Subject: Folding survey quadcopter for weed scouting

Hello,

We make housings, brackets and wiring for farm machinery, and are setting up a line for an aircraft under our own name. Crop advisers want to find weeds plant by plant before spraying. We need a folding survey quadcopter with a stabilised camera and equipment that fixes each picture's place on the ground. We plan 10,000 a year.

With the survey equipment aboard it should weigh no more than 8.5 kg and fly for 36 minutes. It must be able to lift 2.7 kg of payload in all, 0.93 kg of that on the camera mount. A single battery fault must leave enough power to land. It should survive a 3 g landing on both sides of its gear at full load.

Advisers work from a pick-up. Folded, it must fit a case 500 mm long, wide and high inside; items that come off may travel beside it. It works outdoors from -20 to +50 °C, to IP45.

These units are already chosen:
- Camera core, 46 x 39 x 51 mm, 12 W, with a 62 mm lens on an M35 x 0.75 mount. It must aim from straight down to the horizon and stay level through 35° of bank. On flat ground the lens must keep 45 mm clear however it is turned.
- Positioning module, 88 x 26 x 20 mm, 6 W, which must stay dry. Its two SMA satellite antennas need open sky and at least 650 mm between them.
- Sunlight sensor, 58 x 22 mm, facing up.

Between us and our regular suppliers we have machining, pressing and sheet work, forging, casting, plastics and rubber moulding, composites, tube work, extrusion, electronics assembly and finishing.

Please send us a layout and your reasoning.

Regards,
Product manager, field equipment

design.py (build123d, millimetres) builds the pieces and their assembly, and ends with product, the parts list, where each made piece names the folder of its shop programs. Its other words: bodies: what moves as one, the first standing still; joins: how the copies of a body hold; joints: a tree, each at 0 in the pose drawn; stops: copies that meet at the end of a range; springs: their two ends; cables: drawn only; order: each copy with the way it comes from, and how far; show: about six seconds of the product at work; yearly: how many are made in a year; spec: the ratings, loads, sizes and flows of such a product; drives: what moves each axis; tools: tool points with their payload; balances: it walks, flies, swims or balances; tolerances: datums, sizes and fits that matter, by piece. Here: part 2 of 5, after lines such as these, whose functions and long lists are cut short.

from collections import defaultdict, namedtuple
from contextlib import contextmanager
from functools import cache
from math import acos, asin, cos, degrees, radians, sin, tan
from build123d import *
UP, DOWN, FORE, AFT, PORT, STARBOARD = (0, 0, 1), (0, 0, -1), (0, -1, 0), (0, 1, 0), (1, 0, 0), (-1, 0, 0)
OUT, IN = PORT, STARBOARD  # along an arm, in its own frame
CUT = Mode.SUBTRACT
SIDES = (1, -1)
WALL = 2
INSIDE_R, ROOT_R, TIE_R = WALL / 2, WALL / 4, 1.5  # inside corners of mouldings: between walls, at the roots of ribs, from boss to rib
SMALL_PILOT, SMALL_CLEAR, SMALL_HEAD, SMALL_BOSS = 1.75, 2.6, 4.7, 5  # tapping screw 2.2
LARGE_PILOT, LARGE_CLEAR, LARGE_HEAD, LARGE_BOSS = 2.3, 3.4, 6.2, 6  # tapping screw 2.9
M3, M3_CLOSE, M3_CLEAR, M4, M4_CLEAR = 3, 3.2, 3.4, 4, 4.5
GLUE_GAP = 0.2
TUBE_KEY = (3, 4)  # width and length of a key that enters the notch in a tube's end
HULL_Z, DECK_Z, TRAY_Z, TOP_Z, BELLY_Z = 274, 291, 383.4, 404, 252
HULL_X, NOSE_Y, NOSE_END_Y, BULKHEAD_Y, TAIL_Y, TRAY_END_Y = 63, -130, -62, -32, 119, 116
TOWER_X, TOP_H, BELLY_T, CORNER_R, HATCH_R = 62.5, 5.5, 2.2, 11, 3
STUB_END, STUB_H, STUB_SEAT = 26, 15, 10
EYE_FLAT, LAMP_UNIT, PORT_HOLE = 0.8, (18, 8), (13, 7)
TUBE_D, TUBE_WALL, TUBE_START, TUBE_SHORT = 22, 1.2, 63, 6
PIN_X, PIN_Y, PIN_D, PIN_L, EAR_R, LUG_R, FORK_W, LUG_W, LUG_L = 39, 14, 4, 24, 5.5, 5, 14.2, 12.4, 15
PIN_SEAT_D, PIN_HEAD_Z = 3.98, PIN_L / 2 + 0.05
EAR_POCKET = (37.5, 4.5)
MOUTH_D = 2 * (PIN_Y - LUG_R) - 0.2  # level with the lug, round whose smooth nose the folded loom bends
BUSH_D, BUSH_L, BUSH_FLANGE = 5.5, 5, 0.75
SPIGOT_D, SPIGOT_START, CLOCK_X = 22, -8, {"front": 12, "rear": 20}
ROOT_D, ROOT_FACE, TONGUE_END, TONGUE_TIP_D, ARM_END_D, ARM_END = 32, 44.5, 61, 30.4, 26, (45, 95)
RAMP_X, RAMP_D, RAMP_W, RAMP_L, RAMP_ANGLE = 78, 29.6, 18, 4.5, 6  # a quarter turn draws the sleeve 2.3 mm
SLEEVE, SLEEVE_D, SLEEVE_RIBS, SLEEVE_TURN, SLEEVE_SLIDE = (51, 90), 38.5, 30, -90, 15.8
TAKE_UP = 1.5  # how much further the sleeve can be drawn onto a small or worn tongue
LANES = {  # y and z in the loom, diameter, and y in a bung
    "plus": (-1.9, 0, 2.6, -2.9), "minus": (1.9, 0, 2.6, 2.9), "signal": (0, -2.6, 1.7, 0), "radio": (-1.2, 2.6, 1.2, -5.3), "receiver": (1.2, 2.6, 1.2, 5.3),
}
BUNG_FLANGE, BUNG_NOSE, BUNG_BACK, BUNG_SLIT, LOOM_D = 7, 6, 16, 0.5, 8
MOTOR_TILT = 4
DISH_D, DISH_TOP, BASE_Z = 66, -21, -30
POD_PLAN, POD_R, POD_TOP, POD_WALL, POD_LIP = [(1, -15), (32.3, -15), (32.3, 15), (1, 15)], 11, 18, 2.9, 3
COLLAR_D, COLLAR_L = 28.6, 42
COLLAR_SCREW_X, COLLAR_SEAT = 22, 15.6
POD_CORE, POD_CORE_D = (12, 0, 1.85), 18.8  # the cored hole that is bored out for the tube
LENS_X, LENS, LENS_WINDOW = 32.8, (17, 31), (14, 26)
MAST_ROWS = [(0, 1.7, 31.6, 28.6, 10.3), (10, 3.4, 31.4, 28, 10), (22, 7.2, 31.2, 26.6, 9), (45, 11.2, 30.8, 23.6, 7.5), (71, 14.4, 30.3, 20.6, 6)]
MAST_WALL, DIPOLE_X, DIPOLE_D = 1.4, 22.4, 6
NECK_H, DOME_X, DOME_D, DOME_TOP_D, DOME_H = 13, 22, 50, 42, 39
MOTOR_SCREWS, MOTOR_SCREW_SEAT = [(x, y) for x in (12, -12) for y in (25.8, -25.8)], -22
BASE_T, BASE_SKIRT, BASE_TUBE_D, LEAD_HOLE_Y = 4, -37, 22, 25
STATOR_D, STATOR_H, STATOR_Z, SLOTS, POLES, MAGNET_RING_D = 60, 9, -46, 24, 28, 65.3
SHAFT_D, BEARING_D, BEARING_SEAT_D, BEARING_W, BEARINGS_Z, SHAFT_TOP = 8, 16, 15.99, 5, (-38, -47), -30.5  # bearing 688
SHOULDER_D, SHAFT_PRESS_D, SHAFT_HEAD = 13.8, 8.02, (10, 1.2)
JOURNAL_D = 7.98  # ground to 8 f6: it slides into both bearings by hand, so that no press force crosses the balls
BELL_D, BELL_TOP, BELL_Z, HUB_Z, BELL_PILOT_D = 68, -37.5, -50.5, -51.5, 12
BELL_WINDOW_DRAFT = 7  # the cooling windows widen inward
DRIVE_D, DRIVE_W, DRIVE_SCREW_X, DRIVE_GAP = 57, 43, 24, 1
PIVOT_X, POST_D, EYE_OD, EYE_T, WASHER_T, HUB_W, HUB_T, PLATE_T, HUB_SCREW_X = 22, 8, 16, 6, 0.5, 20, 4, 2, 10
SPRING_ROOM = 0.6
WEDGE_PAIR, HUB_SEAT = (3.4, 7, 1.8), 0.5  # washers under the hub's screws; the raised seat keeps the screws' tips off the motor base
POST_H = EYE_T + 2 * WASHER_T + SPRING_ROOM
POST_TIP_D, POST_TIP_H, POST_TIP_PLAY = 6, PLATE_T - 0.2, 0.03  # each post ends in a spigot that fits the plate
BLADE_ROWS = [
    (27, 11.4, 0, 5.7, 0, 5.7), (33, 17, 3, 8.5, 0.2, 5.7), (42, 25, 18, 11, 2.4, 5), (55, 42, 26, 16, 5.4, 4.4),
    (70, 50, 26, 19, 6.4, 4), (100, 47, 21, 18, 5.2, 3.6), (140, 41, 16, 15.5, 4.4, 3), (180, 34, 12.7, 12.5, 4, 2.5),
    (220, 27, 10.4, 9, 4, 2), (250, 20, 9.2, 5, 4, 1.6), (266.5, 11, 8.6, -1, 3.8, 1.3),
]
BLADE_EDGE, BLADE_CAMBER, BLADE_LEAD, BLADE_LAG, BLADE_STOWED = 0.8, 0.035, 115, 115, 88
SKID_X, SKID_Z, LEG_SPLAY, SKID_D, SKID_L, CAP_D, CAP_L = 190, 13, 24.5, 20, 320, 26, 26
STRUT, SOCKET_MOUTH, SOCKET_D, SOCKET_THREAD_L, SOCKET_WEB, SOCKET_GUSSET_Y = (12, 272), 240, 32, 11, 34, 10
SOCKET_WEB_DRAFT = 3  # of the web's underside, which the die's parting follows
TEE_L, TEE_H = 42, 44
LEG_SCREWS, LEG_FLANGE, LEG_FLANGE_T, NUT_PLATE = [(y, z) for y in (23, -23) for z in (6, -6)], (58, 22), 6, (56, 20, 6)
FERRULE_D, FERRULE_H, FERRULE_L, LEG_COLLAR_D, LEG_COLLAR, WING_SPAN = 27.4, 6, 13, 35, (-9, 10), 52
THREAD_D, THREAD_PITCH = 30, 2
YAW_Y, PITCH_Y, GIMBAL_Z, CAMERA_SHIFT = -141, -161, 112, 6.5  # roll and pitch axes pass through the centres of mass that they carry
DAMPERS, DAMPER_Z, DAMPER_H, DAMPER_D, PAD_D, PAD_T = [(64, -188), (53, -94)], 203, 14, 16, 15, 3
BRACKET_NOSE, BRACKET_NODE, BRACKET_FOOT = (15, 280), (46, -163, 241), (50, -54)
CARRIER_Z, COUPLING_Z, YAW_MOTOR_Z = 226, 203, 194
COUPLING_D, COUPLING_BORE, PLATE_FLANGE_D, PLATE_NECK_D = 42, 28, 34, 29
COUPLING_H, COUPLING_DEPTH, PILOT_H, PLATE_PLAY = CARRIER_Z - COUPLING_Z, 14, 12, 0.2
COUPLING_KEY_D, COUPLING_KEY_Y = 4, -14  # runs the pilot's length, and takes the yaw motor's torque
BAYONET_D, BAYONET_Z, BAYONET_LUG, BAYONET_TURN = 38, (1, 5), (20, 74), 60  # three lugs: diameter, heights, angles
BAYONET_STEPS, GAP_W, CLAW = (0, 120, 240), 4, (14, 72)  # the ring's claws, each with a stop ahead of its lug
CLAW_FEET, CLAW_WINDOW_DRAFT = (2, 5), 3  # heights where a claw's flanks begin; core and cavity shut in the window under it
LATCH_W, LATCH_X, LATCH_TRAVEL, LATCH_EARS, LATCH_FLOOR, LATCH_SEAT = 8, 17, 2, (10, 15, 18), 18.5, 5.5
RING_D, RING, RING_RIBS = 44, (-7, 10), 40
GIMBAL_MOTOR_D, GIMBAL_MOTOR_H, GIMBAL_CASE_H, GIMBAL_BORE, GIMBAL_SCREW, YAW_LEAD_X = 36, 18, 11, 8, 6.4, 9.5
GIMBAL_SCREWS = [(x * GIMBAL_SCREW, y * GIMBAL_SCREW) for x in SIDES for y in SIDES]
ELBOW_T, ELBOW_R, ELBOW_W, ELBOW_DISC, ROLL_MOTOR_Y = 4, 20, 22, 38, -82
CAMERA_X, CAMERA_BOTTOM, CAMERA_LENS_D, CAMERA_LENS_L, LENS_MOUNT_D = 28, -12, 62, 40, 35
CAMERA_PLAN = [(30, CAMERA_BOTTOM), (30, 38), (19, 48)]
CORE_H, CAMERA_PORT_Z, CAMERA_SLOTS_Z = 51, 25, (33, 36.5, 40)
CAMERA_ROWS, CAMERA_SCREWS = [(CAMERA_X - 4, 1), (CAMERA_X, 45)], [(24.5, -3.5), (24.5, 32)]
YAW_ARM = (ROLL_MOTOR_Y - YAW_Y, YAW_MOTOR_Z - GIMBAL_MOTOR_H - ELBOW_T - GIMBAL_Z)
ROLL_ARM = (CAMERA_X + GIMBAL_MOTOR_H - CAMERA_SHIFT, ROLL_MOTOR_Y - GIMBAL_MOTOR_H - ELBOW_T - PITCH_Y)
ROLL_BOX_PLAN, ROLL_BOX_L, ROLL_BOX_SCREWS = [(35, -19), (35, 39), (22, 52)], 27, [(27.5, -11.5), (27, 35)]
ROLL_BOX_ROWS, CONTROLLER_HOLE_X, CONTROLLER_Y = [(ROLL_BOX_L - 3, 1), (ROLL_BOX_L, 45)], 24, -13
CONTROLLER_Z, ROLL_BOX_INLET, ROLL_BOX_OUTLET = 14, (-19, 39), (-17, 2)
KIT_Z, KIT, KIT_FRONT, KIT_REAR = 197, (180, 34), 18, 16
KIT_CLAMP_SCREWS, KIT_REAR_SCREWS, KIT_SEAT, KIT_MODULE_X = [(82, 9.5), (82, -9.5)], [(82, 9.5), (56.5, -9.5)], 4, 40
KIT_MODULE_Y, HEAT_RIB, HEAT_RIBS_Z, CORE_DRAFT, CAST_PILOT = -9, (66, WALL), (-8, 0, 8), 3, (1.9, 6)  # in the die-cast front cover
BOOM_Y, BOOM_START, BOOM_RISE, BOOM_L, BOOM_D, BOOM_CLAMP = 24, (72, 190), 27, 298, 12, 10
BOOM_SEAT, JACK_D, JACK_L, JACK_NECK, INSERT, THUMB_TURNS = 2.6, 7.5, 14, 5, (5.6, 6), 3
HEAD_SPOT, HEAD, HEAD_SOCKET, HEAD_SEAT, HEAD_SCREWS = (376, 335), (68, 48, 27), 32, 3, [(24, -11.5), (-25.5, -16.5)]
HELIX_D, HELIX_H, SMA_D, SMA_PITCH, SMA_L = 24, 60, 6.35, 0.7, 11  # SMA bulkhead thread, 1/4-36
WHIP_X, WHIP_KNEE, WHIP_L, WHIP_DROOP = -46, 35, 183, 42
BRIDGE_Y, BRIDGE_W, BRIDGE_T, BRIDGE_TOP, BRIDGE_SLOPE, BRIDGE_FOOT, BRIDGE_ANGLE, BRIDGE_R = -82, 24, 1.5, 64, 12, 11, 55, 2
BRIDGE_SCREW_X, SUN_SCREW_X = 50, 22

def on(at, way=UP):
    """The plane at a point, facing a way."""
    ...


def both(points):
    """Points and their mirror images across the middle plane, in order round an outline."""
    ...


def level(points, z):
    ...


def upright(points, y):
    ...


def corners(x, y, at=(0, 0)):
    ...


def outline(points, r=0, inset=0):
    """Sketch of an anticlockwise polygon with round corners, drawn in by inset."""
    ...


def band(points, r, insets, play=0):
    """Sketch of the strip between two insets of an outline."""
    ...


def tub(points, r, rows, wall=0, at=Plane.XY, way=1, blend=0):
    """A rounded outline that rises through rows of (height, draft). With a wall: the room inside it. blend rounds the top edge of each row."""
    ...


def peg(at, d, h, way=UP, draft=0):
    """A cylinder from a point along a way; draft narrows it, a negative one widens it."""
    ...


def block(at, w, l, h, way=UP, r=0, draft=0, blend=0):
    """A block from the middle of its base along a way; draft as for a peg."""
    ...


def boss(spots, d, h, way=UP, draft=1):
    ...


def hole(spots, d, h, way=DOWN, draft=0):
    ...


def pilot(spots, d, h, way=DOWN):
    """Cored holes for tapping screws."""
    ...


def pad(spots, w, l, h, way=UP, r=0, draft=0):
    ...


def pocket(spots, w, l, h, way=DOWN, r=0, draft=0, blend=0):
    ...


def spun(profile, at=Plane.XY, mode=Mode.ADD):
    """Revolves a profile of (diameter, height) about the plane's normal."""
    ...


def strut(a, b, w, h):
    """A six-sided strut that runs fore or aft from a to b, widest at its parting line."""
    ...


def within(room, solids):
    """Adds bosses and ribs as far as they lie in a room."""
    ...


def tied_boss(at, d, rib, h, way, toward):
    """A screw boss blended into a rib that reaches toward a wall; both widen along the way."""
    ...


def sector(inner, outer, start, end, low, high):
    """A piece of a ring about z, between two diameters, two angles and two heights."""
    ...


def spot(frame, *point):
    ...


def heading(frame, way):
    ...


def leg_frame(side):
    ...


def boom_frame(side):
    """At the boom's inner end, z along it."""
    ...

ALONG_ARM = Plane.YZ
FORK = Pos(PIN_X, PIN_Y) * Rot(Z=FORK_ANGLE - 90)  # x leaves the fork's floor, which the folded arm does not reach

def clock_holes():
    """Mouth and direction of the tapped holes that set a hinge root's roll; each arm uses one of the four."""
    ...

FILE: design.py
def make_hinge_root(machined=True):
    stock = 0 if machined else 0.5
    with BuildPart() as root:
        spun([(0, SPIGOT_START), (SPIGOT_D - 1, SPIGOT_START), (SPIGOT_D, SPIGOT_START + 0.5), (SPIGOT_D, STUB_END), (ROOT_D - 2, STUB_END + 0.3),
              (ROOT_D, STUB_END + 2), (ROOT_D, SLEEVE[0]), (TONGUE_TIP_D, TONGUE_END), (0, TONGUE_END)], ALONG_ARM)
        pocket([(ROOT_FACE, 19.5, 0)], 40, 40, 20, OUT)  # leaves the half-round tongue
        with BuildSketch():  # ears
            with Locations((PIN_X, PIN_Y)):
                Circle(EAR_R)
            Polygon((STUB_END + 3, 0), (ROOT_FACE, 0), (ROOT_FACE, PIN_Y), (PIN_X - 4, PIN_Y + 3.6), (STUB_END + 3, 10), align=None)
        add(extrude(amount=PIN_L, both=True, mode=Mode.PRIVATE) & block((PIN_X, 0, 0), 30, PIN_L + 0.5, 21, AFT, draft=1))
        spun([(0, SPIGOT_START), (14.6, SPIGOT_START), (13.4, STUB_END + 1), (19, STUB_END + 5), (20, ROOT_FACE), (ARM_END_D, ROOT_FACE),
              (ARM_END_D, TONGUE_END), (0, TONGUE_END)], ALONG_ARM, CUT)
        for way in SIDES:  # pockets core out the thick roots of the ears
            pocket([(*EAR_POCKET, way * (PIN_L / 2 + 0.4))], 7, 7, 5, (0, 0, way), 1.2, -3)
        add(FORK * block((stock - LUG_R, 4, 0), 30, FORK_W - 2 * stock, 14, OUT, draft=-2 * stock), mode=CUT)
        if machined:
            hole([(PIN_X, PIN_Y, PIN_L)], PIN_SEAT_D, 2 * PIN_L)
            hole([(PIN_X, PIN_Y, PIN_L / 2 + 0.2)], PIN_D + 1.2, 0.8, DOWN, 45)
            for at, way in clock_holes():
                hole([Vector(at) - Vector(way)], M3, 7, way)
    return root.part


def ramps(bore, d, way):
    """Two opposite lugs about z whose ramps pass through z = 0; they reach outward (1) on the arm end and inward (-1) in the sleeve."""
    with BuildPart() as lug:
        spun([(bore, -way * 2), (d, -way * 2), (d, way * RAMP_L), (bore, way * RAMP_L)])
        width, start = (RAMP_W, 0) if way > 0 else (2 * d, RAMP_W / 2 + 0.3)
        add(block((0, start, 0), width, d, d, AFT), mode=Mode.INTERSECT)
        split(bisect_by=Plane((0, 0, 0), z_dir=(-way * tan(radians(RAMP_ANGLE)), 0, way)))
    return [Rot(Z=turn) * lug.part for turn in (0, 180)]


def make_arm_end(machined=True):
    start, end = ARM_END
    with BuildPart() as cheek:  # the sleeve's cone bears here, opposite the root's tongue
        spun([(0, start), (ROOT_D, start), (ROOT_D, SLEEVE[0]), (TONGUE_TIP_D, TONGUE_END), (0, TONGUE_END)], ALONG_ARM)
        add(block((sum(ARM_END) / 2, 0, 0), end, LUG_W - 4, ROOT_D, AFT), mode=Mode.INTERSECT)
        for way in SIDES:
            split(bisect_by=on((TONGUE_END, 0, 0), (-1, 0, way * tan(radians(3)))))
    with BuildPart() as fitting:
        spun([(0, start), (ARM_END_D, start), (ARM_END_D, end - 3), (ARM_END_D - 0.8, end), (0, end)], ALONG_ARM)
        add(cheek.part)
        add([ALONG_ARM.offset(RAMP_X) * lug for lug in ramps(ARM_END_D - 1, RAMP_D, 1)])
        for way in SIDES:
            split(bisect_by=on((start, 0, 0), (1, 0, -way * tan(radians(1.5)))))
        for length, r in ((LUG_L, LUG_R - 0.05), (LUG_L - LUG_R, 1.5)):  # round at the pin, square at its root
            add([tub(corners(length / 2, LUG_R, (PIN_X - LUG_R + LUG_L - length / 2, PIN_Y)), r, [(LUG_W / 2, 1.5)], way=way) for way in SIDES])
        spun([(0, start), (MOUTH_D, start), (MOUTH_D + 0.8, TUBE_START), (TUBE_D + 0.2, TUBE_START), (TUBE_D + 0.8, end), (0, end)], ALONG_ARM, CUT)
        pad([(TUBE_START, 0, TUBE_D / 2 - 0.3)], TUBE_KEY[0], 2.4, TUBE_KEY[1], OUT, draft=1.5)
        for way in (UP, DOWN):
            hole([(PIN_X, PIN_Y, 0)], *((BUSH_D, LUG_W, way) if machined else (BUSH_D - 1.2, LUG_W, way, -2)))
    return fitting.part


def flutes(d, start, length, count, width, draft):
    """Grip flutes round a drafted ring."""
    add([Rot(Z=360 * (k + 0.5) / count) * peg((d / 2, 0, start), width, length, (-tan(radians(draft)), 0, 1), -draft / 2) for k in range(count)], mode=CUT)


def make_lock_sleeve():
    """Slid home and given a quarter turn, its ramps draw the cone tight on tongue and arm end, and lock themselves. z runs outward from its mouth."""
    length, cone, ramp = SLEEVE[1] - SLEEVE[0], TONGUE_END + TAKE_UP - SLEEVE[0], RAMP_X - SLEEVE[0]
    throat = ROOT_D - (ROOT_D - TONGUE_TIP_D) * cone / (TONGUE_END - SLEEVE[0])
    with BuildPart() as sleeve:
        spun([(0, 0), (SLEEVE_D, 0), (SLEEVE_D - 1.5, length - 5), (33, length), (0, length)])
        flutes(SLEEVE_D + 0.3, 3, length - 4, SLEEVE_RIBS, 2, 1.2)
        pad([(0, 0, 0)], SLEEVE_D + 4, 8.4, length - 8, UP, 1.5, 1.2)  # two grip ribs, which line up with the hinge's ears when it is locked
        spun([(0, 0), (ROOT_D + 0.9, 0), (ROOT_D - 0.08, 0.5), (throat, cone), (RAMP_D + 0.3, ramp - 2), (RAMP_D + 0.7, length), (0, length)], mode=CUT)
        add([Pos(0, 0, ramp) * lug for lug in ramps(ARM_END_D + 0.4, ROOT_D, -1)])
    return sleeve.part


def make_harness_bung():
    """Opens along its slit to go round the finished loom. Squeezed by its nose in the hinge root, or by its flange in the tube's far end, it shuts and grips."""
    tip = BUNG_FLANGE + BUNG_NOSE
    with BuildPart() as bung:
        spun([(0, 0), (20.6, 0), (20.5, BUNG_FLANGE - 0.5), (19, BUNG_FLANGE), (16.3, BUNG_FLANGE), (15, tip - 1), (14, tip), (0, tip)])
        for *_, d, y in LANES.values():  # in a front arm the spare hole is stopped with sealant
            hole([(y, 0, 0)], d, tip, UP)
        pocket([(LANES["radio"][3] + TUBE_D / 2, 0, 0)], TUBE_D, BUNG_SLIT, tip, UP)
    return bung.part


POD_COLLAR = Rot(Y=MOTOR_TILT) * ALONG_ARM.location


def pod_tower(inset=0, top=POD_TOP):
    return tub(POD_PLAN, POD_R, [(top - DISH_TOP + 3 + inset, 0.9)], inset, Plane.XY.offset(DISH_TOP - 3))


def pod_relief():
    """Cores the collar's root out through the lamp window."""
    return peg((-4, 0, -5), 11.4, 40, OUT, -0.6)


def collar_screws():
    """Seat and outward way of the two screws whose tips enter the tube's cross hole, and so set the pod's roll."""
    return [(Vector(spot(POD_COLLAR, 0, 0, -COLLAR_SCREW_X)) + Vector(way) * COLLAR_SEAT, way) for way in (FORE, AFT)]


def make_motor_pod(machined=True):
    rings = [(d, z + k) for z in (-30, -17) for d, k in ((COLLAR_D, 0), (COLLAR_D - 2.4, 0.4), (COLLAR_D - 2.4, 2.6), (COLLAR_D, 3))]
    with BuildPart() as pod:
        spun([(0, BASE_Z), (DISH_D, BASE_Z), (DISH_D - 0.3, DISH_TOP), (0, DISH_TOP + 1.2)])
        add([pod_tower(), pod_tower(MAST_WALL + 0.1, POD_TOP + POD_LIP)])
        spun([(0, -COLLAR_L), (COLLAR_D - 2, -COLLAR_L), (COLLAR_D, 2 - COLLAR_L), *rings, (COLLAR_D, 10), (0, 10)], POD_COLLAR)
        for way in SIDES:  # gusset under the collar
            add(tub([(-27, DISH_TOP - 1), (4, DISH_TOP - 1), (4, -11), (-37, -11)], 0, [(1, 2)], at=Plane.XZ, way=way))
        pad([(LENS_X, 0, 0)], LENS[0] + 1.4, LENS[1] + 1.4, 7, IN, 5, -2)
        for at, way in collar_screws():
            boss([at], 7, 3, -Vector(way), -5)
        hole([(0, 0, BASE_Z)], DISH_D - 2 * WALL, DISH_TOP - WALL - BASE_Z, UP, 1)
        add(pod_tower(POD_WALL, POD_TOP + POD_LIP + 1), mode=CUT)
        boss(level(MOTOR_SCREWS, BASE_Z), 7, 7.5, UP, -1)
        hole([POD_CORE], POD_CORE_D, 60, IN, -0.55)
        add(pod_relief(), mode=CUT)
        if machined:
            spun([(0, -COLLAR_L), (TUBE_D + 1.2, -COLLAR_L), (TUBE_D + GLUE_GAP, 0.5 - COLLAR_L), (TUBE_D + GLUE_GAP, -TUBE_SHORT), (0, 6.65 - TUBE_SHORT)], POD_COLLAR, CUT)
            for at, way in collar_screws():
                hole([at], M3, 6, -Vector(way))
        pocket([(LENS_X, 0, 0)], *LENS_WINDOW, 9, IN, 3, 1)
        hole(level(MOTOR_SCREWS, BASE_Z), M3_CLEAR, 10, UP)
        hole(level(MOTOR_SCREWS, MOTOR_SCREW_SEAT), 6, 3, UP)
    return pod.part


def make_arm_lens():
    """z points out of the pod; the lamp board is bonded to its skirt."""
    with BuildPart() as lens:
        add(tub(corners(LENS[0] / 2, LENS[1] / 2), 4.5, [(1, 2), (2.4, 45)]))
        pad([(0, 0, 0)], LENS_WINDOW[0] - 0.2, LENS_WINDOW[1] - 0.2, 2, DOWN, 2.9, 1)
        pocket([(0, 0, -2)], 10.6, 13.4, 2.8, UP, 2.5, 1)
    return lens.part


def mast_body(wall=0):
    """Lofted through rows of height, inner edge, outer edge, width and corner radius."""
    with BuildPart() as body:
        for z, x0, x1, width, r in MAST_ROWS:
            with BuildSketch(Plane.XY.offset(min(z, MAST_ROWS[-1][0] - wall))), Locations(((x0 + x1) / 2, 0)):
                RectangleRounded(x1 - x0 - 2 * wall, width - 2 * wall, r - wall)
        loft()
    return body.part


def make_antenna_cover():
    ceiling = MAST_ROWS[-1][0] - MAST_WALL
    with BuildPart() as cover:
        add(mast_body())
        chamfer(cover.faces().sort_by(Axis.Z)[-1].edges(), 0.8)
        add(mast_body(MAST_WALL), mode=CUT)
        boss([(DIPOLE_X, 0, ceiling)], DIPOLE_D + 2.6, 5, DOWN)
        hole([(DIPOLE_X, 0, ceiling)], DIPOLE_D + 0.1, 5, DOWN, -0.6)
    return cover.part


DOME_SEAT = Pos(DOME_X, 0, NECK_H) * Rot(Y=MOTOR_TILT)


def neck_body(wall=0):
    _, x0, x1, width, r = MAST_ROWS[0]
    with BuildPart() as body:
        for z, less, corner in ((0, 0, r), (POD_LIP + 0.2, 0.1, r), (NECK_H + 1, 5.4, 11.5)):
            with BuildSketch(Plane.XY.offset(z)), Locations(((x0 + x1) / 2, 0)):
                RectangleRounded(x1 - x0 - less - 2 * wall, width - less - 2 * wall, corner - wall)
        loft(ruled=True)
    return body.part


def make_antenna_neck():
    with BuildPart() as neck:
        add(neck_body())
        add(neck_body(MAST_WALL), mode=CUT)
        split(bisect_by=Plane(DOME_SEAT).offset(-0.5), keep=Keep.BOTTOM)
        spun([(8, -2.4), (DOME_D, -1.2), (DOME_D, 0), (DOME_D - 3.5, 0), (DOME_D - 3.9, 2), (DOME_D - 7, 2), (DOME_D - 7.4, 0.5), (8.8, 0.5)], DOME_SEAT)
    return neck.part


def make_antenna_dome():
    with BuildPart() as dome:
        spun([(0, 0), (DOME_D, 0), (DOME_TOP_D, DOME_H), (0, DOME_H)])
        fillet(dome.edges().group_by(Axis.Z)[-1], 2.5)
        spun([(0, 0), (DOME_D - 3.3, 0), (DOME_TOP_D - 2.8, DOME_H - 2.6), (DOME_TOP_D - 5, DOME_H - 1.6), (0, DOME_H - 1.6)], mode=CUT)
    return dome.part


def make_motor_base(machined=True):
    """Carries the drive board above and the stator below; a shoulder between the bearings holds the rotor both ways."""
    under, (upper, foot), mouth = BASE_Z - BASE_T, BEARINGS_Z, BEARING_SEAT_D + 0.6
    seat = (BEARING_SEAT_D, BEARING_SEAT_D) if machined else (BEARING_D - 0.6, BEARING_D - 1.1)
    tube = (BASE_TUBE_D, BASE_TUBE_D) if machined else (BASE_TUBE_D + 1.2, BASE_TUBE_D + 0.6)
    with BuildPart() as base:
        spun([(mouth, BASE_Z), (DISH_D, BASE_Z), (DISH_D - 0.3, BASE_SKIRT), (DISH_D - 3.4, BASE_SKIRT), (DISH_D - 3.8, under), (26, under),
              (25.6, STATOR_Z + STATOR_H), (tube[0], STATOR_Z + STATOR_H), (tube[1], foot), (seat[0] + 0.6, foot), (seat[0], foot + 0.3),
              (seat[1], foot + BEARING_W), (SHOULDER_D + 0.3, foot + BEARING_W), (SHOULDER_D, upper), (seat[1], upper), (seat[0], BASE_Z - (mouth - seat[0]) / 2)])
        with BuildSketch(Plane.XY.offset(BASE_Z)):  # two arcs centre it in the pod
            Circle(DISH_D / 2 - WALL - 0.15)
            Circle(DISH_D / 2 - WALL - 1.8, mode=CUT)
            Rectangle(DISH_D, 38, mode=Mode.INTERSECT)
        extrude(amount=1.2)
        boss(both([(DRIVE_SCREW_X, 0, BASE_Z)]), 6.4, DRIVE_GAP, UP, 5)
        hole([(0, LEAD_HOLE_Y, BASE_Z)], 6.5, BASE_T, DOWN, -2)
        if machined:
            hole(level([*MOTOR_SCREWS, *both([(DRIVE_SCREW_X, 0)])], BASE_Z + DRIVE_GAP), M3, BASE_T + DRIVE_GAP)
    return base.part


def make_motor_bell(machined=True):
    web, top, tip = BELL_Z + 2, BEARINGS_Z[1], HUB_Z - HUB_T + SHAFT_HEAD[1]
    seat = (MAGNET_RING_D + 0.1,) * 2 if machined else (MAGNET_RING_D - 0.4, MAGNET_RING_D - 0.9)
    bore = (SHAFT_D, SHAFT_D) if machined else (SHAFT_D - 0.8, SHAFT_D - 1.3)
    with BuildPart() as bell:
        spun([(bore[1], tip), (BELL_PILOT_D - 0.2, tip), (BELL_PILOT_D, HUB_Z), (28, HUB_Z), (30, BELL_Z), (BELL_D - 2.4, BELL_Z), (BELL_D - 0.4, BELL_Z + 1),
              (BELL_D, BELL_TOP), (seat[0], BELL_TOP), (seat[1], STATOR_Z - 0.5), (63, STATOR_Z - 0.5), (62, web), (29, web), (27, top - 0.5),
              (10.6, top - 0.5), (10.4, top), (bore[0] + 0.6, top), (bore[0], top - 0.3)])
        with BuildSketch(Plane.XY.offset(BELL_Z)), PolarLocations(22.6, 6, 30):  # cooling windows
            RectangleRounded(12.5, 13, 3.5)
        extrude(amount=2.2, taper=-BELL_WINDOW_DRAFT, mode=CUT)
        if machined:
            hole(both([(HUB_SCREW_X, 0, HUB_Z)]), M3, 5, UP)
    return bell.part


def shaft_profile():
    """From the circlip's end to the head, which stops the press and carries the hanging bell."""
    groove, tip, (head, high) = BEARINGS_Z[0] + BEARING_W + SPRING_ROOM, HUB_Z - HUB_T, SHAFT_HEAD
    return [(JOURNAL_D - 0.6, SHAFT_TOP), (JOURNAL_D, SHAFT_TOP - 0.3), (JOURNAL_D, groove + 0.9), (7.6, groove + 0.9), (7.6, groove), (JOURNAL_D, groove),
            (JOURNAL_D, BEARINGS_Z[1]), (SHAFT_PRESS_D, BEARINGS_Z[1] - 0.5), (SHAFT_PRESS_D, tip + high), (head, tip + high), (head, tip)]


def make_motor_shaft():
    with BuildPart() as shaft:
        spun([(0, SHAFT_TOP), *shaft_profile(), (0, HUB_Z - HUB_T)])
    return shaft.part


def make_propeller_hub(machined=True):
    stock, shoulders = 0 if machined else 0.3, both([(PIVOT_X, 0, -HUB_T - POST_H)])
    with BuildPart() as hub:
        pad([(0, 0, 0)], 2 * PIVOT_X + EYE_OD, HUB_W, HUB_T, DOWN, 8, 3)
        boss(both([(PIVOT_X, 0, -HUB_T)]), POST_D, POST_H + stock, DOWN, 0.5)
        fillet(hub.edges(Select.LAST).filter_by(GeomType.CIRCLE).group_by(Axis.Z)[-1], ROOT_R)
        boss(shoulders, POST_TIP_D - POST_TIP_PLAY + 3 * stock, POST_TIP_H, DOWN, 0 if machined else 4)
        boss(both([(HUB_SCREW_X, 0, -HUB_T)]), WEDGE_PAIR[1] + 0.2, HUB_SEAT, DOWN)
        hole([(0, 0, 0)], BELL_PILOT_D + 0.15, HUB_T, DOWN, -0.6)
        if machined:
            hole(both([(HUB_SCREW_X, 0, 0)]), M3_CLEAR, HUB_T + HUB_SEAT)
            hole(both([(PIVOT_X, 0, 0)]), M4, HUB_T + POST_H + POST_TIP_H)
    return hub.part


def make_hub_plate():
    """Ties the two posts by their spigots against the blades' pull. The hub's two screws lie captive above it, and are driven through it."""
    with BuildPart() as plate:
        with BuildSketch():
            SlotCenterToCenter(2 * PIVOT_X, EYE_OD - 1)
        extrude(amount=PLATE_T)
        hole([*both([(HUB_SCREW_X, 0, 0)]), (0, 0, 0)], M3_CLOSE, PLATE_T, UP)
        hole(both([(PIVOT_X, 0, 0)]), POST_TIP_D, PLATE_T, UP)
    return plate.part


def blade_point(row, hand, u, lift=0):
    """The point at the share u of a row's chord, lifted off its camber line."""
    radius, chord, angle, ahead, above, _ = row
    back, up, a = u * chord, 4 * BLADE_CAMBER * chord * u * (1 - u) * (angle > 5) + lift, radians(angle)
    return Vector(radius - PIVOT_X, hand * (ahead - back * cos(a) - up * sin(a)), above - back * sin(a) + up * cos(a))


def blade_section(row, hand):
    shares = [(0.1, 0.68), (0.3, 1), (0.55, 0.85), (0.8, 0.45)]
    nose, tail = blade_point(row, hand, 0), blade_point(row, hand, 1)
    with BuildLine() as section:
        for side in SIDES:
            land = Vector(0, 0, side * BLADE_EDGE / 2)
            skin = [blade_point(row, hand, u, side * (BLADE_EDGE + (row[5] - BLADE_EDGE) * t) / 2) for u, t in shares]
            add(Edge.make_spline([nose + land, *skin, tail + land], parameters=[0, *[u for u, _ in shares], 1]))
        for end in (nose, tail):
            Line(end - land, end + land)
    return Face(section.wire())


def blade(hand):
    with BuildPart() as wing:
        loft([blade_section(row, hand) for row in BLADE_ROWS])
        spun([(0, -EYE_T / 2), (EYE_OD - 0.2, -EYE_T / 2), (EYE_OD - 0.2, EYE_T / 2), (0, EYE_T / 2)], Rot(Z=180))
        hole([(0, 0, EYE_T / 2)], POST_D + 0.3, EYE_T)
    return wing.part


def make_blade_ccw():
    return blade(1)


def make_blade_cw():
    return blade(-1)


# ---------------------------------------------------------------- Legs

HULL_SIDE = (leg_frame(1) * Pos(0, 0, SOCKET_MOUTH)).inverse() * Pos(HULL_X, 0, HULL_Z)  # seen from the socket's mouth


def ferrule_slot():
    return block((0, 0, 0), SOCKET_D + 2, 5.3, 3.3, draft=1)


def make_leg_socket(machined=True):
    crest, depth, lean = THREAD_D + (0 if machined else 0.6), STRUT[1] - SOCKET_MOUTH, 30 * tan(radians(1))
    section = [(SOCKET_D / 2 - 0.1, SOCKET_WEB - 1), (SOCKET_D / 2 - 0.1, 44), (SOCKET_D / 2 - 2.1, 54), (SOCKET_D / 2 - 6.1, 58.9)]
    with BuildPart() as web:
        loft([Plane.YZ.offset(x) * outline(both([(y + more, z + more) for y, z in section])) for x, more in ((0, 0), (-16, 0.3))])
        split(bisect_by=Plane((0, 0, SOCKET_WEB), z_dir=(tan(radians(SOCKET_WEB_DRAFT)), 0, 1)))
    with BuildPart() as socket:
        spun([(0, 0), (27.6, 0), (crest, 1.5), (crest, SOCKET_THREAD_L - 1.5), (26.8, SOCKET_THREAD_L), (26.8, SOCKET_THREAD_L + 4),
              (SOCKET_D, SOCKET_THREAD_L + 5), (SOCKET_D, 44), (SOCKET_D - 4, 54), (SOCKET_D - 12, 59), (0, 59.5)])
        add(web.part)
        add(HULL_SIDE * block((-1, 0, 0), *LEG_FLANGE, LEG_FLANGE_T + 1, PORT))
        for side, way in corners(1, 1):  # the flange's ends draw both ways from the parting, which crosses them aslant
            inward = Vector(0, -side, 0) + Vector(LEG_FLANGE[1], 0, LEG_FLANGE_T).normalized() * way * tan(radians(2))
            split(bisect_by=Plane(spot(HULL_SIDE, LEG_FLANGE_T / 2, side * LEG_FLANGE[0] / 2, 0), z_dir=heading(HULL_SIDE, inward)))
        for y in (SOCKET_GUSSET_Y, -SOCKET_GUSSET_Y):
            extrude(on((0, y, 0), FORE) * outline([(-11, SOCKET_THREAD_L + 6), (-11, SOCKET_WEB + 1), (-16, SOCKET_WEB + 1)]), 1.2, both=True)
        extrude(HULL_SIDE * (Plane.XZ * outline([(0, 0), (-lean, 30), (-30, 30), (-30, -30), (-lean, -30)])), 40, both=True, mode=CUT)
        hole([(0, 0, 0)], TUBE_D + 0.78, depth + 0.5, UP, 0.5)
        add(tub(both([(10.5, depth + 2.5), (11, 48), (8, 56)]), 2, [(28.5, 1)], at=Plane.YZ.offset(-20)), mode=CUT)  # cored from the hull's side
        pocket([(8, 0, 41.5)], 12, 12, 4, PORT, 2, 5)
        add(ferrule_slot(), mode=CUT)  # takes the ferrule's keys
        if machined:
            add([HULL_SIDE * peg((-1, y, z), M4_CLEAR, LEG_FLANGE_T + 1, PORT) for y, z in LEG_SCREWS], mode=CUT)
    return socket.part


def make_leg_ferrule():
    """Bonded to the strut; the collar draws it against the socket's mouth."""
    with BuildPart() as ferrule:
        spun([(0, 3), (FERRULE_D - 0.2, 3), (FERRULE_D, 0), (FERRULE_D - 0.2, -FERRULE_H), (25, -FERRULE_H), (24.6, -FERRULE_L), (0, -FERRULE_L)])
        pocket([(0, side * 12.5, 0) for side in SIDES], 40, 20, 3, UP)
        hole([(0, 0, 3)], TUBE_D + 0.38, FERRULE_L + 3, DOWN, 0.55)
    return ferrule.part


def make_leg_collar(machined=True):
    low, high = LEG_COLLAR
    core = THREAD_D - THREAD_PITCH
    bore = [(THREAD_D, high), (THREAD_D, -2), (core, -2), (core, -FERRULE_H)] if machined else [(core + 0.2, high), (core - 0.1, -FERRULE_H)]
    with BuildPart() as collar:
        spun([(0, high), (LEG_COLLAR_D, high), (LEG_COLLAR_D - 1, low + 2.5), (LEG_COLLAR_D - 5, low), (0, low)])
        pad([(0, 0, high)], 5, WING_SPAN, 14, DOWN, 2, 4)
        spun([(0, high), *bore, (25.5, -FERRULE_H), (25.4, low), (0, low)], mode=CUT)
    return collar.part

def make_skid_tee():
    half = TEE_L / 2
    with BuildPart() as tee:
        spun([(0, -half), (24, -half), (25, 2 - half), (25, half - 2), (24, half), (0, half)], Plane.XZ)
        spun([(0, 0), (24, 0), (27.5, 14), (26, TEE_H - 1), (25, TEE_H), (0, TEE_H)])
        spun([(0, -half), (SKID_D + 0.45, -half), (SKID_D + 0.05, 0), (SKID_D + 0.45, half), (0, half)], Plane.XZ, CUT)
        hole([(0, 0, STRUT[0])], TUBE_D + 0.05, TEE_H, UP, -0.55)
        hole([(0, 0, STRUT[0])], 17, 9, DOWN, 1)
    return tee.part


def make_skid_cap():
    """z runs from the tube's end toward the cap's tip."""
    mouth = 4 - CAP_L
    grooves = [(d, z + k) for z in (-8, -3) for d, k in ((CAP_D, 0), (CAP_D - 0.8, 0.6), (CAP_D, 1.2))]
    with BuildPart() as cap:
        spun([(0, 0), (SKID_D - 0.5, 0), (SKID_D - 0.5, mouth + 1), (SKID_D + 0.8, mouth), (CAP_D - 2.5, mouth), (CAP_D, mouth + 8), *grooves,
              (CAP_D, 2), (CAP_D - 3, 4), (0, 4)])
    return cap.part


# ---------------------------------------------------------------- Gimbal mount and gimbal


def bracket_line():
    """The centre line of the bracket's side, (x, y, z) from its foot under the belly to the front damper; z = 0 on top of the dampers."""
    top, (front, rear), mid = DAMPER_Z + DAMPER_H, DAMPERS, PAD_T / 2
    foot = BELLY_Z - BELLY_T - top - mid
    return [(*BRACKET_FOOT, foot), (BRACKET_FOOT[0], BRACKET_FOOT[1] - 6, foot - 1.5), (rear[0], rear[1] + 9.5, mid), (rear[0], rear[1] - 9.5, mid),
            (rear[0], BRACKET_NODE[1], BRACKET_NODE[2] - top), (front[0] - 3, front[1] + 8, mid)]


def make_gimbal_bracket(machined=True):
    foot, heel, rear_in, rear_out, node, toe = bracket_line()
    nose = (BRACKET_NOSE[0] + 7, NOSE_Y - PAD_T, BRACKET_NOSE[1] - DAMPER_Z - DAMPER_H)
    knot = (BRACKET_NODE[0], *node[1:])
    with BuildPart() as bracket:
        boss(level(DAMPERS, 0), PAD_D, PAD_T)
        pad([(foot[0], foot[1] - 0.5, foot[2] + PAD_T / 2)], 10, 11.4, PAD_T + 2, DOWN, 2)
        for a, b in ((heel, rear_in), (rear_out, Vector(node) + (0, 2, 0)), (Vector(knot) + (0, 2, 0), Vector(nose) + (0, 0.1, 0)), (Vector(knot) - (0, 2, 0), toe)):
            strut(a, b, 5.6, 6)
        for at in (Vector(rear_in) - (0, 2, 1.5), Vector(rear_out) + (0, 2, -1.5), Vector(toe) - (0, 2, 1.5)):
            pad([at], 6.4, 4, 4.5)
        for way in (UP, DOWN):
            pad([(node[0] / 2, *node[1:])], node[0] + 7, 4.2, 3, way, draft=1)  # cross bar
            pad([(nose[0] / 2, NOSE_Y - PAD_T / 2, nose[2])], nose[0] + 7, PAD_T, 4, way, draft=0.6)  # bar on the nose
        hole(level(DAMPERS, 0), M3_CLEAR, PAD_T, UP)
        hole([(*BRACKET_FOOT, foot[2] + PAD_T)], LARGE_CLEAR, 8)
        if machined:
            hole([(BRACKET_NOSE[0], NOSE_Y, nose[2])], LARGE_CLEAR, PAD_T, FORE)
        split(bisect_by=Plane.YZ)
        mirror(about=Plane.YZ)
    return bracket.part


CARRIER_KNEES = (22, 39)  # fore and aft of the yaw axis, where the arms start and stop falling


def make_damper_carrier():
    """z = 0 under its hub, on the yaw axis."""
    drop = DAMPER_Z - PAD_T - CARRIER_Z
    pads = [(x, y - YAW_Y) for x, y in both(DAMPERS)]
    with BuildPart() as carrier:
        boss([(0, 0, 0)], COUPLING_D, PAD_T)
        boss(level(pads, drop), PAD_D, PAD_T)
        pad(level(pads, drop), PAD_D + 0.2, 3.4, PAD_T)  # flats to trim the gate on
        for x, y in pads:
            reach = [(8, 0), (CARRIER_KNEES[0], 0), (CARRIER_KNEES[1], drop), (abs(y), drop)]
            line = [(x * k / abs(y), y * k / abs(y), z + PAD_T / 2) for k, z in reach]
            for a, b in zip(line, line[1:]):
                strut(a, b, 9, 7)
        hole([(0, 0, 0)], COUPLING_D + 0.6, 4)
        hole([(0, 0, PAD_T)], 28, 4, UP)
        hole(level(pads, drop + PAD_T), DAMPER_D + 0.6, 4, UP)
        hole(level(pads, drop), 10, 4)
        hole([*level(pads, drop), *level(GIMBAL_SCREWS, 0)], M3_CLEAR, PAD_T, UP)
        hole([(0, 0, 0)], GIMBAL_BORE, PAD_T, UP)
    return carrier.part


def coupling_profile():
    """The socket's outside from its mouth upward, before the lugs' gaps are cut."""
    (low, high), body = BAYONET_Z, RING[1] + 0.4
    return [(PLATE_FLANGE_D - 1, 0), (PLATE_FLANGE_D, 0.5), (PLATE_FLANGE_D, low), (BAYONET_D - 1, low), (BAYONET_D, low + 0.5), (BAYONET_D, high),
            (PLATE_FLANGE_D, high), (PLATE_FLANGE_D, body), (COUPLING_D - 1, body), (COUPLING_D, body + 0.5), (COUPLING_D, COUPLING_H)]


def lug_gap():
    """Radius, first and last angle of the middle of the round-ended gap that follows the first lug."""
    r, tip = (PLATE_FLANGE_D + BAYONET_D) / 4, BAYONET_D / 2
    more = degrees(acos((r * r + tip * tip - GAP_W * GAP_W / 4) / (2 * r * tip)))
    return r, BAYONET_LUG[1] + more, BAYONET_LUG[0] + BAYONET_STEPS[1] - more


def make_gimbal_socket():
    top, (r, first, last), (back, front, span) = COUPLING_H, lug_gap(), LATCH_EARS
    with BuildPart() as socket:
        spun([*coupling_profile(), (GIMBAL_BORE, top), (GIMBAL_BORE, COUPLING_DEPTH), (COUPLING_BORE, COUPLING_DEPTH), (COUPLING_BORE, 0.8), (COUPLING_BORE + 1.6, 0)])
        with BuildSketch():
            for turn in BAYONET_STEPS:
                SlotArc(Edge.make_circle(r, start_angle=first + turn, end_angle=last + turn), GAP_W)
        extrude(amount=BAYONET_Z[1] + 0.3, mode=CUT)
        hole(level(GIMBAL_SCREWS, top), M3, top - COUPLING_DEPTH)
        hole([(0, COUPLING_KEY_Y, 0)], COUPLING_KEY_D, PILOT_H, UP)
        pocket([(LATCH_X - LATCH_TRAVEL, 0, top)], LATCH_W, 2 * (top - BAYONET_Z[1] - 0.9), 8, PORT, GAP_W / 2)  # the release button's guide,
        pocket([((back + front) / 2, 0, top)], front - back, span, top - LATCH_FLOOR, r=GAP_W / 2)  # its ears
        pocket([((LATCH_SEAT + LATCH_X + 2) / 2, 0, top)], LATCH_X + 2 - LATCH_SEAT, LATCH_W - 1, top - LATCH_FLOOR, r=GAP_W / 2)  # and its spring
    return socket.part


LATCH_BACK = LATCH_EARS[0] + LATCH_TRAVEL + 0.6


def make_release_button():
    """Its finger stands behind a claw of the ring, so that the ring cannot turn back until it is pressed. It lies as in the socket."""
    top, tip, low, body, ears = COUPLING_H - 0.25, BAYONET_D / 2 - 0.4, BAYONET_Z[1] + 2.2, RING[1] + 0.6, LATCH_FLOOR + 0.2
    face = COUPLING_D / 2 + LATCH_TRAVEL + 0.5
    with BuildPart() as button:
        with BuildSketch(Plane.XZ):
            Polygon((LATCH_X, low), (LATCH_X + 0.5, low), (tip, low + 1.2), (tip, body), (face - 1, body), (face, body + 1), (face, top - 1), (face - 1, top),
                    (LATCH_X, top), align=None)
        extrude(amount=LATCH_W, both=True)
        add(block((LATCH_X, 0, top / 2), LATCH_W - 0.3, 2 * top, 8, PORT, draft=0.6), mode=Mode.INTERSECT)
        pocket([(LATCH_X, 0, (body + ears) / 2 + 0.6)], LATCH_W - 4, ears - body - 2.6, face - LATCH_X - WALL, PORT, 0.8, 1)
        pad([(LATCH_X, 0, (top + ears) / 2)], LATCH_W - 0.3, top - ears, LATCH_X - LATCH_EARS[1], STARBOARD)
        pad([(LATCH_EARS[1], 0, (top + ears) / 2)], LATCH_EARS[2] - GAP_W - 0.4, top - ears - 0.4, LATCH_EARS[1] - LATCH_BACK, STARBOARD, draft=0.6)
    return button.part


def make_gimbal_plate():
    """The gimbal's half of the coupling; z = 0 on the socket's mouth. Turned any other way, its key keeps the claws 2 mm short of the lugs."""
    low = YAW_MOTOR_Z - COUPLING_Z
    with BuildPart() as plate:
        spun([(0, low), (PLATE_NECK_D - 0.3, low), (PLATE_NECK_D, RING[0] + 3), (PLATE_FLANGE_D - 0.2, RING[0] + 3), (PLATE_FLANGE_D, -PLATE_PLAY),
              (COUPLING_BORE - 0.15, -PLATE_PLAY), (COUPLING_BORE - 0.45, PILOT_H), (0, PILOT_H)])
        key = COUPLING_KEY_D - 0.1
        spun([(0, -1), (key, -1), (key - 0.25, PILOT_H - 2), (key - 2, PILOT_H - 0.8), (0, PILOT_H - 0.8)], Pos(0, COUPLING_KEY_Y))
        spun([(0, low), (GIMBAL_BORE, low), (GIMBAL_BORE + 0.3, low + ELBOW_T), (24.2, low + ELBOW_T), (24.8, PILOT_H), (0, PILOT_H)], mode=CUT)
        hole(level([*GIMBAL_SCREWS, (YAW_LEAD_X, 0)], low), M3_CLEAR, ELBOW_T, UP, -1.5)
    return plate.part


def claw_sector(inner, outer, low, high, draft=1):
    """A piece of a ring between a claw's flanks, which draw upward."""
    with BuildPart() as piece:
        add(sector(inner, outer, CLAW[0] - 3, CLAW[1] + 3, low, high))
        for angle, foot, way in zip(CLAW, CLAW_FEET, SIDES):
            split(bisect_by=Plane((0, 0, foot), z_dir=heading(Rot(Z=angle), (0, way, -tan(radians(draft))))))
    return piece.part


def claw_windows(outer, top):
    """The room under each claw, from the ring's underside up."""
    with BuildPart() as window:
        add(claw_sector(PLATE_NECK_D, outer, RING[0], top, CLAW_WINDOW_DRAFT))
        hole([(0, 0, top)], PLATE_FLANGE_D + 0.2, top - RING[0], DOWN, CLAW_WINDOW_DRAFT)
    return [Rot(Z=turn) * window.part for turn in BAYONET_STEPS]


def make_twist_ring():
    """Carries the gimbal plate on its flange, and hangs by three claws on the socket's lugs."""
    (low, high), seat, bore = RING, BAYONET_Z[1], PLATE_FLANGE_D + 0.4
    with BuildPart() as claw:
        add(claw_sector(bore, RING_D - 3, seat - 2.5, high))
        add(sector(bore - 1, RING_D, BAYONET_LUG[0], BAYONET_LUG[1], low, seat), mode=CUT)
        add(Rot(Z=CLAW[1] - 12) * Pos(BAYONET_D / 2, 0, seat) * Rot(X=12) * block((0, 5, 0), 10, 10, 3, DOWN), mode=CUT)  # lead-in ramp
        spun([(0, high), (bore + 2.2, high), (bore + 0.15, high - 1), (bore, seat - 2.5), (0, seat - 2.5)], mode=CUT)
    with BuildPart() as ring:
        spun([(RING_D - 2, low), (RING_D - 0.6, low + 1), (RING_D, high), (BAYONET_D + 0.7, high), (BAYONET_D + 0.4, low + 3), (PLATE_NECK_D + 0.5, low + 3),
              (PLATE_NECK_D + 0.4, low)])
        flutes(RING_D - 0.2, low, high - low - 2.5, RING_RIBS, 1.6, -1.1)
        add([window & peg((0, 0, low), BAYONET_D + 0.85, high - low, UP, 0.6) for window in claw_windows(RING_D, seat + 1)], mode=CUT)
        add([Rot(Z=turn) * claw.part for turn in BAYONET_STEPS])
    return ring.part


def elbow(a, b, machined):
    """A waisted gimbal arm with a motor seat at each end, a along x and b along z from the corner of its inner faces."""
    seats = [(Plane((a, 0, 0), PORT, DOWN), a), (Plane((0, 0, b), UP, STARBOARD), b)]
    with BuildPart() as arm:
        with BuildSketch(Plane.XZ), Locations((ELBOW_R, ELBOW_R)):
            Circle(ELBOW_R + ELBOW_T)
            Circle(ELBOW_R, mode=CUT)
            Rectangle(2 * ELBOW_R, 2 * ELBOW_R, align=Align.MAX, mode=Mode.INTERSECT)
        extrude(amount=ELBOW_W, both=True)
        add(block((0, 0, 0), ELBOW_W - 0.8, 3 * ELBOW_R, ELBOW_R, (1, 0, 1), draft=-1.5), mode=Mode.INTERSECT)
        for plane, reach in seats:
            with BuildSketch(plane):
                Circle(ELBOW_DISC / 2)
                Polygon((ELBOW_R - reach, -ELBOW_W / 2), (-5, -18.2), (-5, 18.2), (ELBOW_R - reach, ELBOW_W / 2), align=None)
                if machined:
                    Circle(GIMBAL_BORE / 2, mode=CUT)
                    with Locations(*GIMBAL_SCREWS):
                        Circle(M3_CLEAR / 2, mode=CUT)
            extrude(amount=ELBOW_T)
    return arm.part


def make_yaw_arm(machined=True):
    return elbow(*YAW_ARM, machined)


def make_roll_arm(machined=True):
    return elbow(*ROLL_ARM, machined)


def roll_box_body(wall=0):
    return tub(both(ROLL_BOX_PLAN), 7, ROLL_BOX_ROWS, wall, Plane.XZ)


def make_roll_housing():
    """Holds the gimbal's controller behind the roll motor; y = 0 at its open back."""
    floor, posts = WALL - ROLL_BOX_L, both([(CONTROLLER_HOLE_X, CONTROLLER_Z)])
    with BuildPart() as housing:
        add(roll_box_body())
        add(roll_box_body(WALL), mode=CUT)
        boss(upright(GIMBAL_SCREWS, floor), 7, 2, AFT)
        boss(upright(both(ROLL_BOX_SCREWS), floor), SMALL_BOSS + 0.6, -floor, AFT, 0.6)
        boss(upright(posts, floor), SMALL_BOSS + 0.4, CONTROLLER_Y - floor, AFT)
        hole(upright(GIMBAL_SCREWS, -ROLL_BOX_L), M3_CLEAR, 5, AFT)
        hole(upright([(0, 0), ROLL_BOX_INLET], -ROLL_BOX_L), GIMBAL_BORE - 1, WALL, AFT)
        pilot(upright(both(ROLL_BOX_SCREWS), 0), SMALL_PILOT, 8, FORE)
        pilot(upright(posts, CONTROLLER_Y), SMALL_PILOT, 8, FORE)
        pocket([(12, 0, ROLL_BOX_PLAN[0][1])], 4, 3 * WALL, 0.8, FORE)  # drain
    return housing.part


def make_roll_cover():
    with BuildPart() as cover:
        add(tub(both(ROLL_BOX_PLAN), 7, [(1, 2), (WALL, 45)], at=Plane.XZ, way=-1))
        pad([(0, WALL, z) for z in range(8, 44, 6)], 36, 1.6, 0.8, AFT, 0.7, 10)
        extrude(Plane.XZ * band(both(ROLL_BOX_PLAN), 7, (WALL + 0.25, WALL + 1.45)), 2, FORE)  # a lip turns rain away from the seam
        hole(upright(both(ROLL_BOX_SCREWS), 0), SMALL_CLEAR, WALL + 1, AFT)
        hole(upright([ROLL_BOX_OUTLET], 0), 2.1, WALL + 1, AFT)
    return cover.part


def camera_body(wall=0, blend=0):
    return tub(both(CAMERA_PLAN), 6, CAMERA_ROWS, wall, Plane.YZ, blend=blend)


def make_camera_shell():
    """Half of the camera's case about the pitch axis; the other half is the same piece turned round."""
    heads, pilots = [(0, y, z) for y, z in CAMERA_SCREWS], [(0, -y, z) for y, z in CAMERA_SCREWS]
    with BuildPart() as shell:
        add(camera_body())
        add(camera_body(WALL, INSIDE_R), mode=CUT)
        within(camera_body(WALL / 2), [*[tied_boss(at, 8, 6.5, CAMERA_X, PORT, AFT) for at in heads],
                                       *[tied_boss(at, SMALL_BOSS - 0.4, 2.4, CAMERA_X, PORT, FORE) for at in pilots]])
        fillet(shell.edges(Select.NEW), ROOT_R)
        boss([(CAMERA_X - WALL, y, z) for y, z in GIMBAL_SCREWS], 7, 2, STARBOARD)
        pocket([(CAMERA_X, 0, z) for z in CAMERA_SLOTS_Z], 30, 1.8, WALL, STARBOARD, 0.8)  # cooling slots
        pocket([(CAMERA_X, 0, CAMERA_PORT_Z)], *PORT_HOLE, WALL, STARBOARD, 2.5)  # for the USB socket on one side and the card on the other
        hole([(CAMERA_X, y, z) for y, z in GIMBAL_SCREWS], M3_CLEAR, 5, STARBOARD)
        hole([(CAMERA_X, 0, 0)], GIMBAL_BORE - 1, WALL, STARBOARD)
        hole([(0, 0, CAMERA_BOTTOM)], LENS_MOUNT_D + 5, 2.8, UP)
        hole(heads, SMALL_CLEAR, 4, PORT)
        hole([(3, y, z) for _, y, z in heads], SMALL_HEAD, CAMERA_X, PORT, -0.6)
        pilot(pilots, SMALL_PILOT, 9, PORT)
    return shell.part


# ---------------------------------------------------------------- Survey kit

KIT_PLAN = corners(KIT[0] / 2, KIT[1] / 2)
KIT_LEGS = [Pos(0, 0, -KIT_Z) * leg_frame(side) * Pos(0, 0, (KIT_Z + 4 - SKID_Z) / cos(radians(LEG_SPLAY))) for side in SIDES]
KIT_BOOMS = [Pos(0, 0, -KIT_Z) * boom_frame(side) for side in SIDES]
CLAMP_GAP = 0.3


def kit_body(depth, y, way, wall=0, draft=1):
    return tub(KIT_PLAN, 6, [(depth - 3, draft), (depth, 45)], wall, on((0, y, 0), FORE), way)


def leg_saddles(y, way):
    """Half a clamp ring round each leg, on a web from the box's end."""
    with BuildPart() as saddles:
        for frame in KIT_LEGS:
            spun([(0, -9), (TUBE_D, -9), (TUBE_D + 6, -8.5), (TUBE_D + 6, 8.5), (TUBE_D, 9), (0, 9)], frame)
        pad(both([(KIT[0] / 2 + 3, 0, -1)]), 9, 20, 4.4, way, 1, 2)
        add([frame * peg((0, 0, -30), TUBE_D, 60) for frame in KIT_LEGS], mode=CUT)
        split(bisect_by=on((0, y, 0), way))
    add(saddles.part)
    add([frame * peg((0, 0, -30), TUBE_D, 60) for frame in KIT_LEGS], mode=CUT)


def kit_cover(depth, y, way, screws, inside, cast=False):
    pull = (0, -way, 0)
    outer_draft, inner_draft = (CORE_DRAFT / 2, CORE_DRAFT) if cast else (1, 1)
    boss_draft, pin_draft = (CORE_DRAFT, CORE_DRAFT) if cast else (0.7, 0)
    with BuildPart() as shell:
        add(kit_body(depth, y, way, 0, outer_draft))
        add(kit_body(depth, y, way, WALL, inner_draft), mode=CUT)
        within(kit_body(depth, y, way, WALL / 2), [*[block((x * 1.02, y, z * 1.15), 12, 11, depth, pull, 4, -boss_draft) for x, z in both(screws)], *inside])
        if cast:
            fillet(shell.edges(Select.NEW), INSIDE_R)
    add(shell.part)
    hole(upright(both(screws), y), LARGE_CLEAR, depth, pull, -pin_draft)
    hole(upright(both(screws), y - way * KIT_SEAT), LARGE_HEAD, depth, pull, -boss_draft)


def boom_walls(y, depth, draft):
    """A wall square to each boom stops its tube and holds its jack."""
    middle, thick = (BOOM_SEAT - WALL) / 2, BOOM_SEAT + WALL + 2 * depth * tan(radians(max(draft, 0)))
    return [frame * block((0, side * (y - BOOM_Y), middle), 60, thick, depth, (0, side, 0), draft=draft) for side, frame in zip(SIDES, KIT_BOOMS)]


def boom_seats():
    seat = [peg((0, 0, 0), BOOM_D + 0.2, 30), block((0, 0, 0), JACK_NECK + 0.1, JACK_NECK + 0.1, WALL + 1, DOWN)]
    add([frame * cut for frame in KIT_BOOMS for cut in seat], mode=CUT)
    hole([(WHIP_X, BOOM_Y, 3 - KIT[1] / 2)], SMA_D + 0.25, 4)
    hole([(0, BOOM_Y, KIT[1] / 2)], 8, 3)


def make_kit_front_cover(machined=True):
    """The shut box's heat sink: the module's flange is screwed onto its ribs over thermal paste."""
    posts = both([(KIT_MODULE_X, KIT_MODULE_Y, 0)])
    ribs = [block((0, KIT_MODULE_Y, z), *HEAT_RIB, 10, FORE, 0.9, -CORE_DRAFT) for z in HEAT_RIBS_Z]
    with BuildPart() as cover:
        kit_cover(KIT_FRONT, -CLAMP_GAP, 1, KIT_CLAMP_SCREWS, [*ribs, *[peg(at, SMALL_BOSS, 10, FORE, -CORE_DRAFT) for at in posts]], cast=True)
        leg_saddles(-CLAMP_GAP, FORE)
        if machined:
            hole(posts, *CAST_PILOT, FORE)
    return cover.part


def make_kit_frame():
    screws = both(sorted({*KIT_CLAMP_SCREWS, *KIT_REAR_SCREWS}))
    with BuildPart() as frame:
        add(tub(KIT_PLAN, 6, [(BOOM_Y, 0.6)], at=Plane.XZ, way=-1))
        pocket([(0, BOOM_Y, 0)], KIT[0] - 4, KIT[1] - 4, BOOM_Y, FORE, 4, 0.6)
        boss(upright(screws, 0), LARGE_BOSS + 0.4, BOOM_Y, AFT, 0.6)
        pad([(x, 0, z * 1.42) for x, z in screws], 2, 4, BOOM_Y, AFT, draft=0.6)
        within(block((0, 0, 0), KIT[0] - WALL, KIT[1] - WALL, BOOM_Y, AFT), boom_walls(0, BOOM_Y, 0.55))
        leg_saddles(0, AFT)
        boom_seats()
        pilot(upright(both(KIT_CLAMP_SCREWS), 0), LARGE_PILOT, 10.5, AFT)
        pilot(upright(both(KIT_REAR_SCREWS), BOOM_Y), LARGE_PILOT, 10.5, FORE)
    return frame.part


def boom_clamps(y):
    return [(at[0], y, at[2]) for at in (spot(frame, 0, 0, BOOM_CLAMP) for frame in KIT_BOOMS)]


def make_kit_rear_cover():
    ribs = boom_walls(BOOM_Y, KIT_REAR, -0.55)
    with BuildPart() as cover:
        kit_cover(KIT_REAR, BOOM_Y, -1, KIT_REAR_SCREWS, [*ribs, *[peg(at, 10, KIT_REAR, AFT, -0.6) for at in boom_clamps(BOOM_Y + 4)]])
        boom_seats()
        hole(boom_clamps(BOOM_Y), M4_CLEAR, KIT_REAR, AFT)  # thumb screws and their inserts
        hole(boom_clamps(BOOM_Y + KIT_REAR), INSERT[0] - 0.05, INSERT[1] + 1, FORE)
    return cover.part


HEAD_BOOM = Pos(-HEAD_SPOT[0], -BOOM_Y, -HEAD_SPOT[1]) * boom_frame(1) * Pos(0, 0, BOOM_L)  # the tube's end, seen from the head's ceiling


def head_body(way, wall=0):
    return tub(corners(HEAD[0] / 2, HEAD[2] / 2, (0, WALL - HEAD[2] / 2)), 4.5, [(HEAD[1] / 2 - 2, 1), (HEAD[1] / 2, 45)], wall, Plane.XZ, way)


def head_half(way, boss_d):
    """The box under a boom's antenna is split along the tube."""
    pull = (0, -way, 0)
    spun([(0, -HEAD_SOCKET), (BOOM_D + 3, -HEAD_SOCKET), (BOOM_D + 4, 2 - HEAD_SOCKET), (BOOM_D + 4.5, 10), (0, 10)], HEAD_BOOM)
    split(bisect_by=on((0, 0, 0), pull))
    add(head_body(way))
    add(head_body(way, WALL), mode=CUT)
    spun([(0, -HEAD_SOCKET), (BOOM_D + 0.1, -HEAD_SOCKET), (BOOM_D + 0.1, 0), (9.4, 0), (9.4, 11), (0, 11)], HEAD_BOOM, CUT)
    boss(upright(HEAD_SCREWS, 0), boss_d, HEAD[1] / 2 - WALL / 2, pull, -0.6)
    hole([(0, 0, -0.5)], SMA_D + 0.25, WALL + 1, UP)


def make_boom_head():
    with BuildPart() as head:
        head_half(-1, SMALL_BOSS - 0.4)
        add(HEAD_BOOM * block((0, BOOM_D / 2 + 0.5, 0.5 - TUBE_KEY[1] / 2), TUBE_KEY[0], TUBE_KEY[1] + 1, 1.5, FORE))  # sets the antenna upright
        pilot(upright(HEAD_SCREWS, 0), SMALL_PILOT, 8, AFT)
    return head.part


def make_boom_lid():
    with BuildPart() as lid:
        head_half(1, 7.4)
        hole(upright(HEAD_SCREWS, 0), SMALL_CLEAR, HEAD_SEAT, FORE)
        hole(upright(HEAD_SCREWS, -HEAD_SEAT), SMALL_HEAD, HEAD[1] / 2, FORE, -0.6)
    return lid.part


BRIDGE_H = (2 * BRIDGE_R + BRIDGE_T) * (1 - cos(radians(BRIDGE_ANGLE))) + BRIDGE_SLOPE * sin(radians(BRIDGE_ANGLE))


def make_sensor_bridge():
    """A bent strip; z = 0 under its feet."""
    r = BRIDGE_R + BRIDGE_T / 2
    fall = Vector(1, 0).rotate(Axis.Z, -BRIDGE_ANGLE)
    bend = Vector(-fall.Y, fall.X - 1) * r
    shoulder = Vector(BRIDGE_TOP / 2, BRIDGE_H + BRIDGE_T / 2)
    ankle = shoulder + bend + fall * BRIDGE_SLOPE
    with BuildPart() as bridge:
        with BuildSketch(Plane.XZ):
            with BuildLine():
                Line((0, shoulder.Y), shoulder)
                RadiusArc(shoulder, shoulder + bend, r)
                Line(shoulder + bend, ankle)
                RadiusArc(ankle, ankle + bend, -r)
                Line(ankle + bend, ankle + bend + Vector(BRIDGE_FOOT, 0))
            trace(line_width=BRIDGE_T)
        extrude(amount=BRIDGE_W / 2, both=True)
        fillet(bridge.edges().filter_by(Axis.Z).group_by(Axis.X)[-1], 2)
        mirror(about=Plane.YZ)
        hole(both([(BRIDGE_SCREW_X, 0, 0)]), SMALL_CLEAR, BRIDGE_T, UP)
        hole(both([(SUN_SCREW_X, 0, BRIDGE_H)]), M3_CLEAR, BRIDGE_T, UP)
        hole([(0, 0, BRIDGE_H)], 5, BRIDGE_T, UP)
    return bridge.part
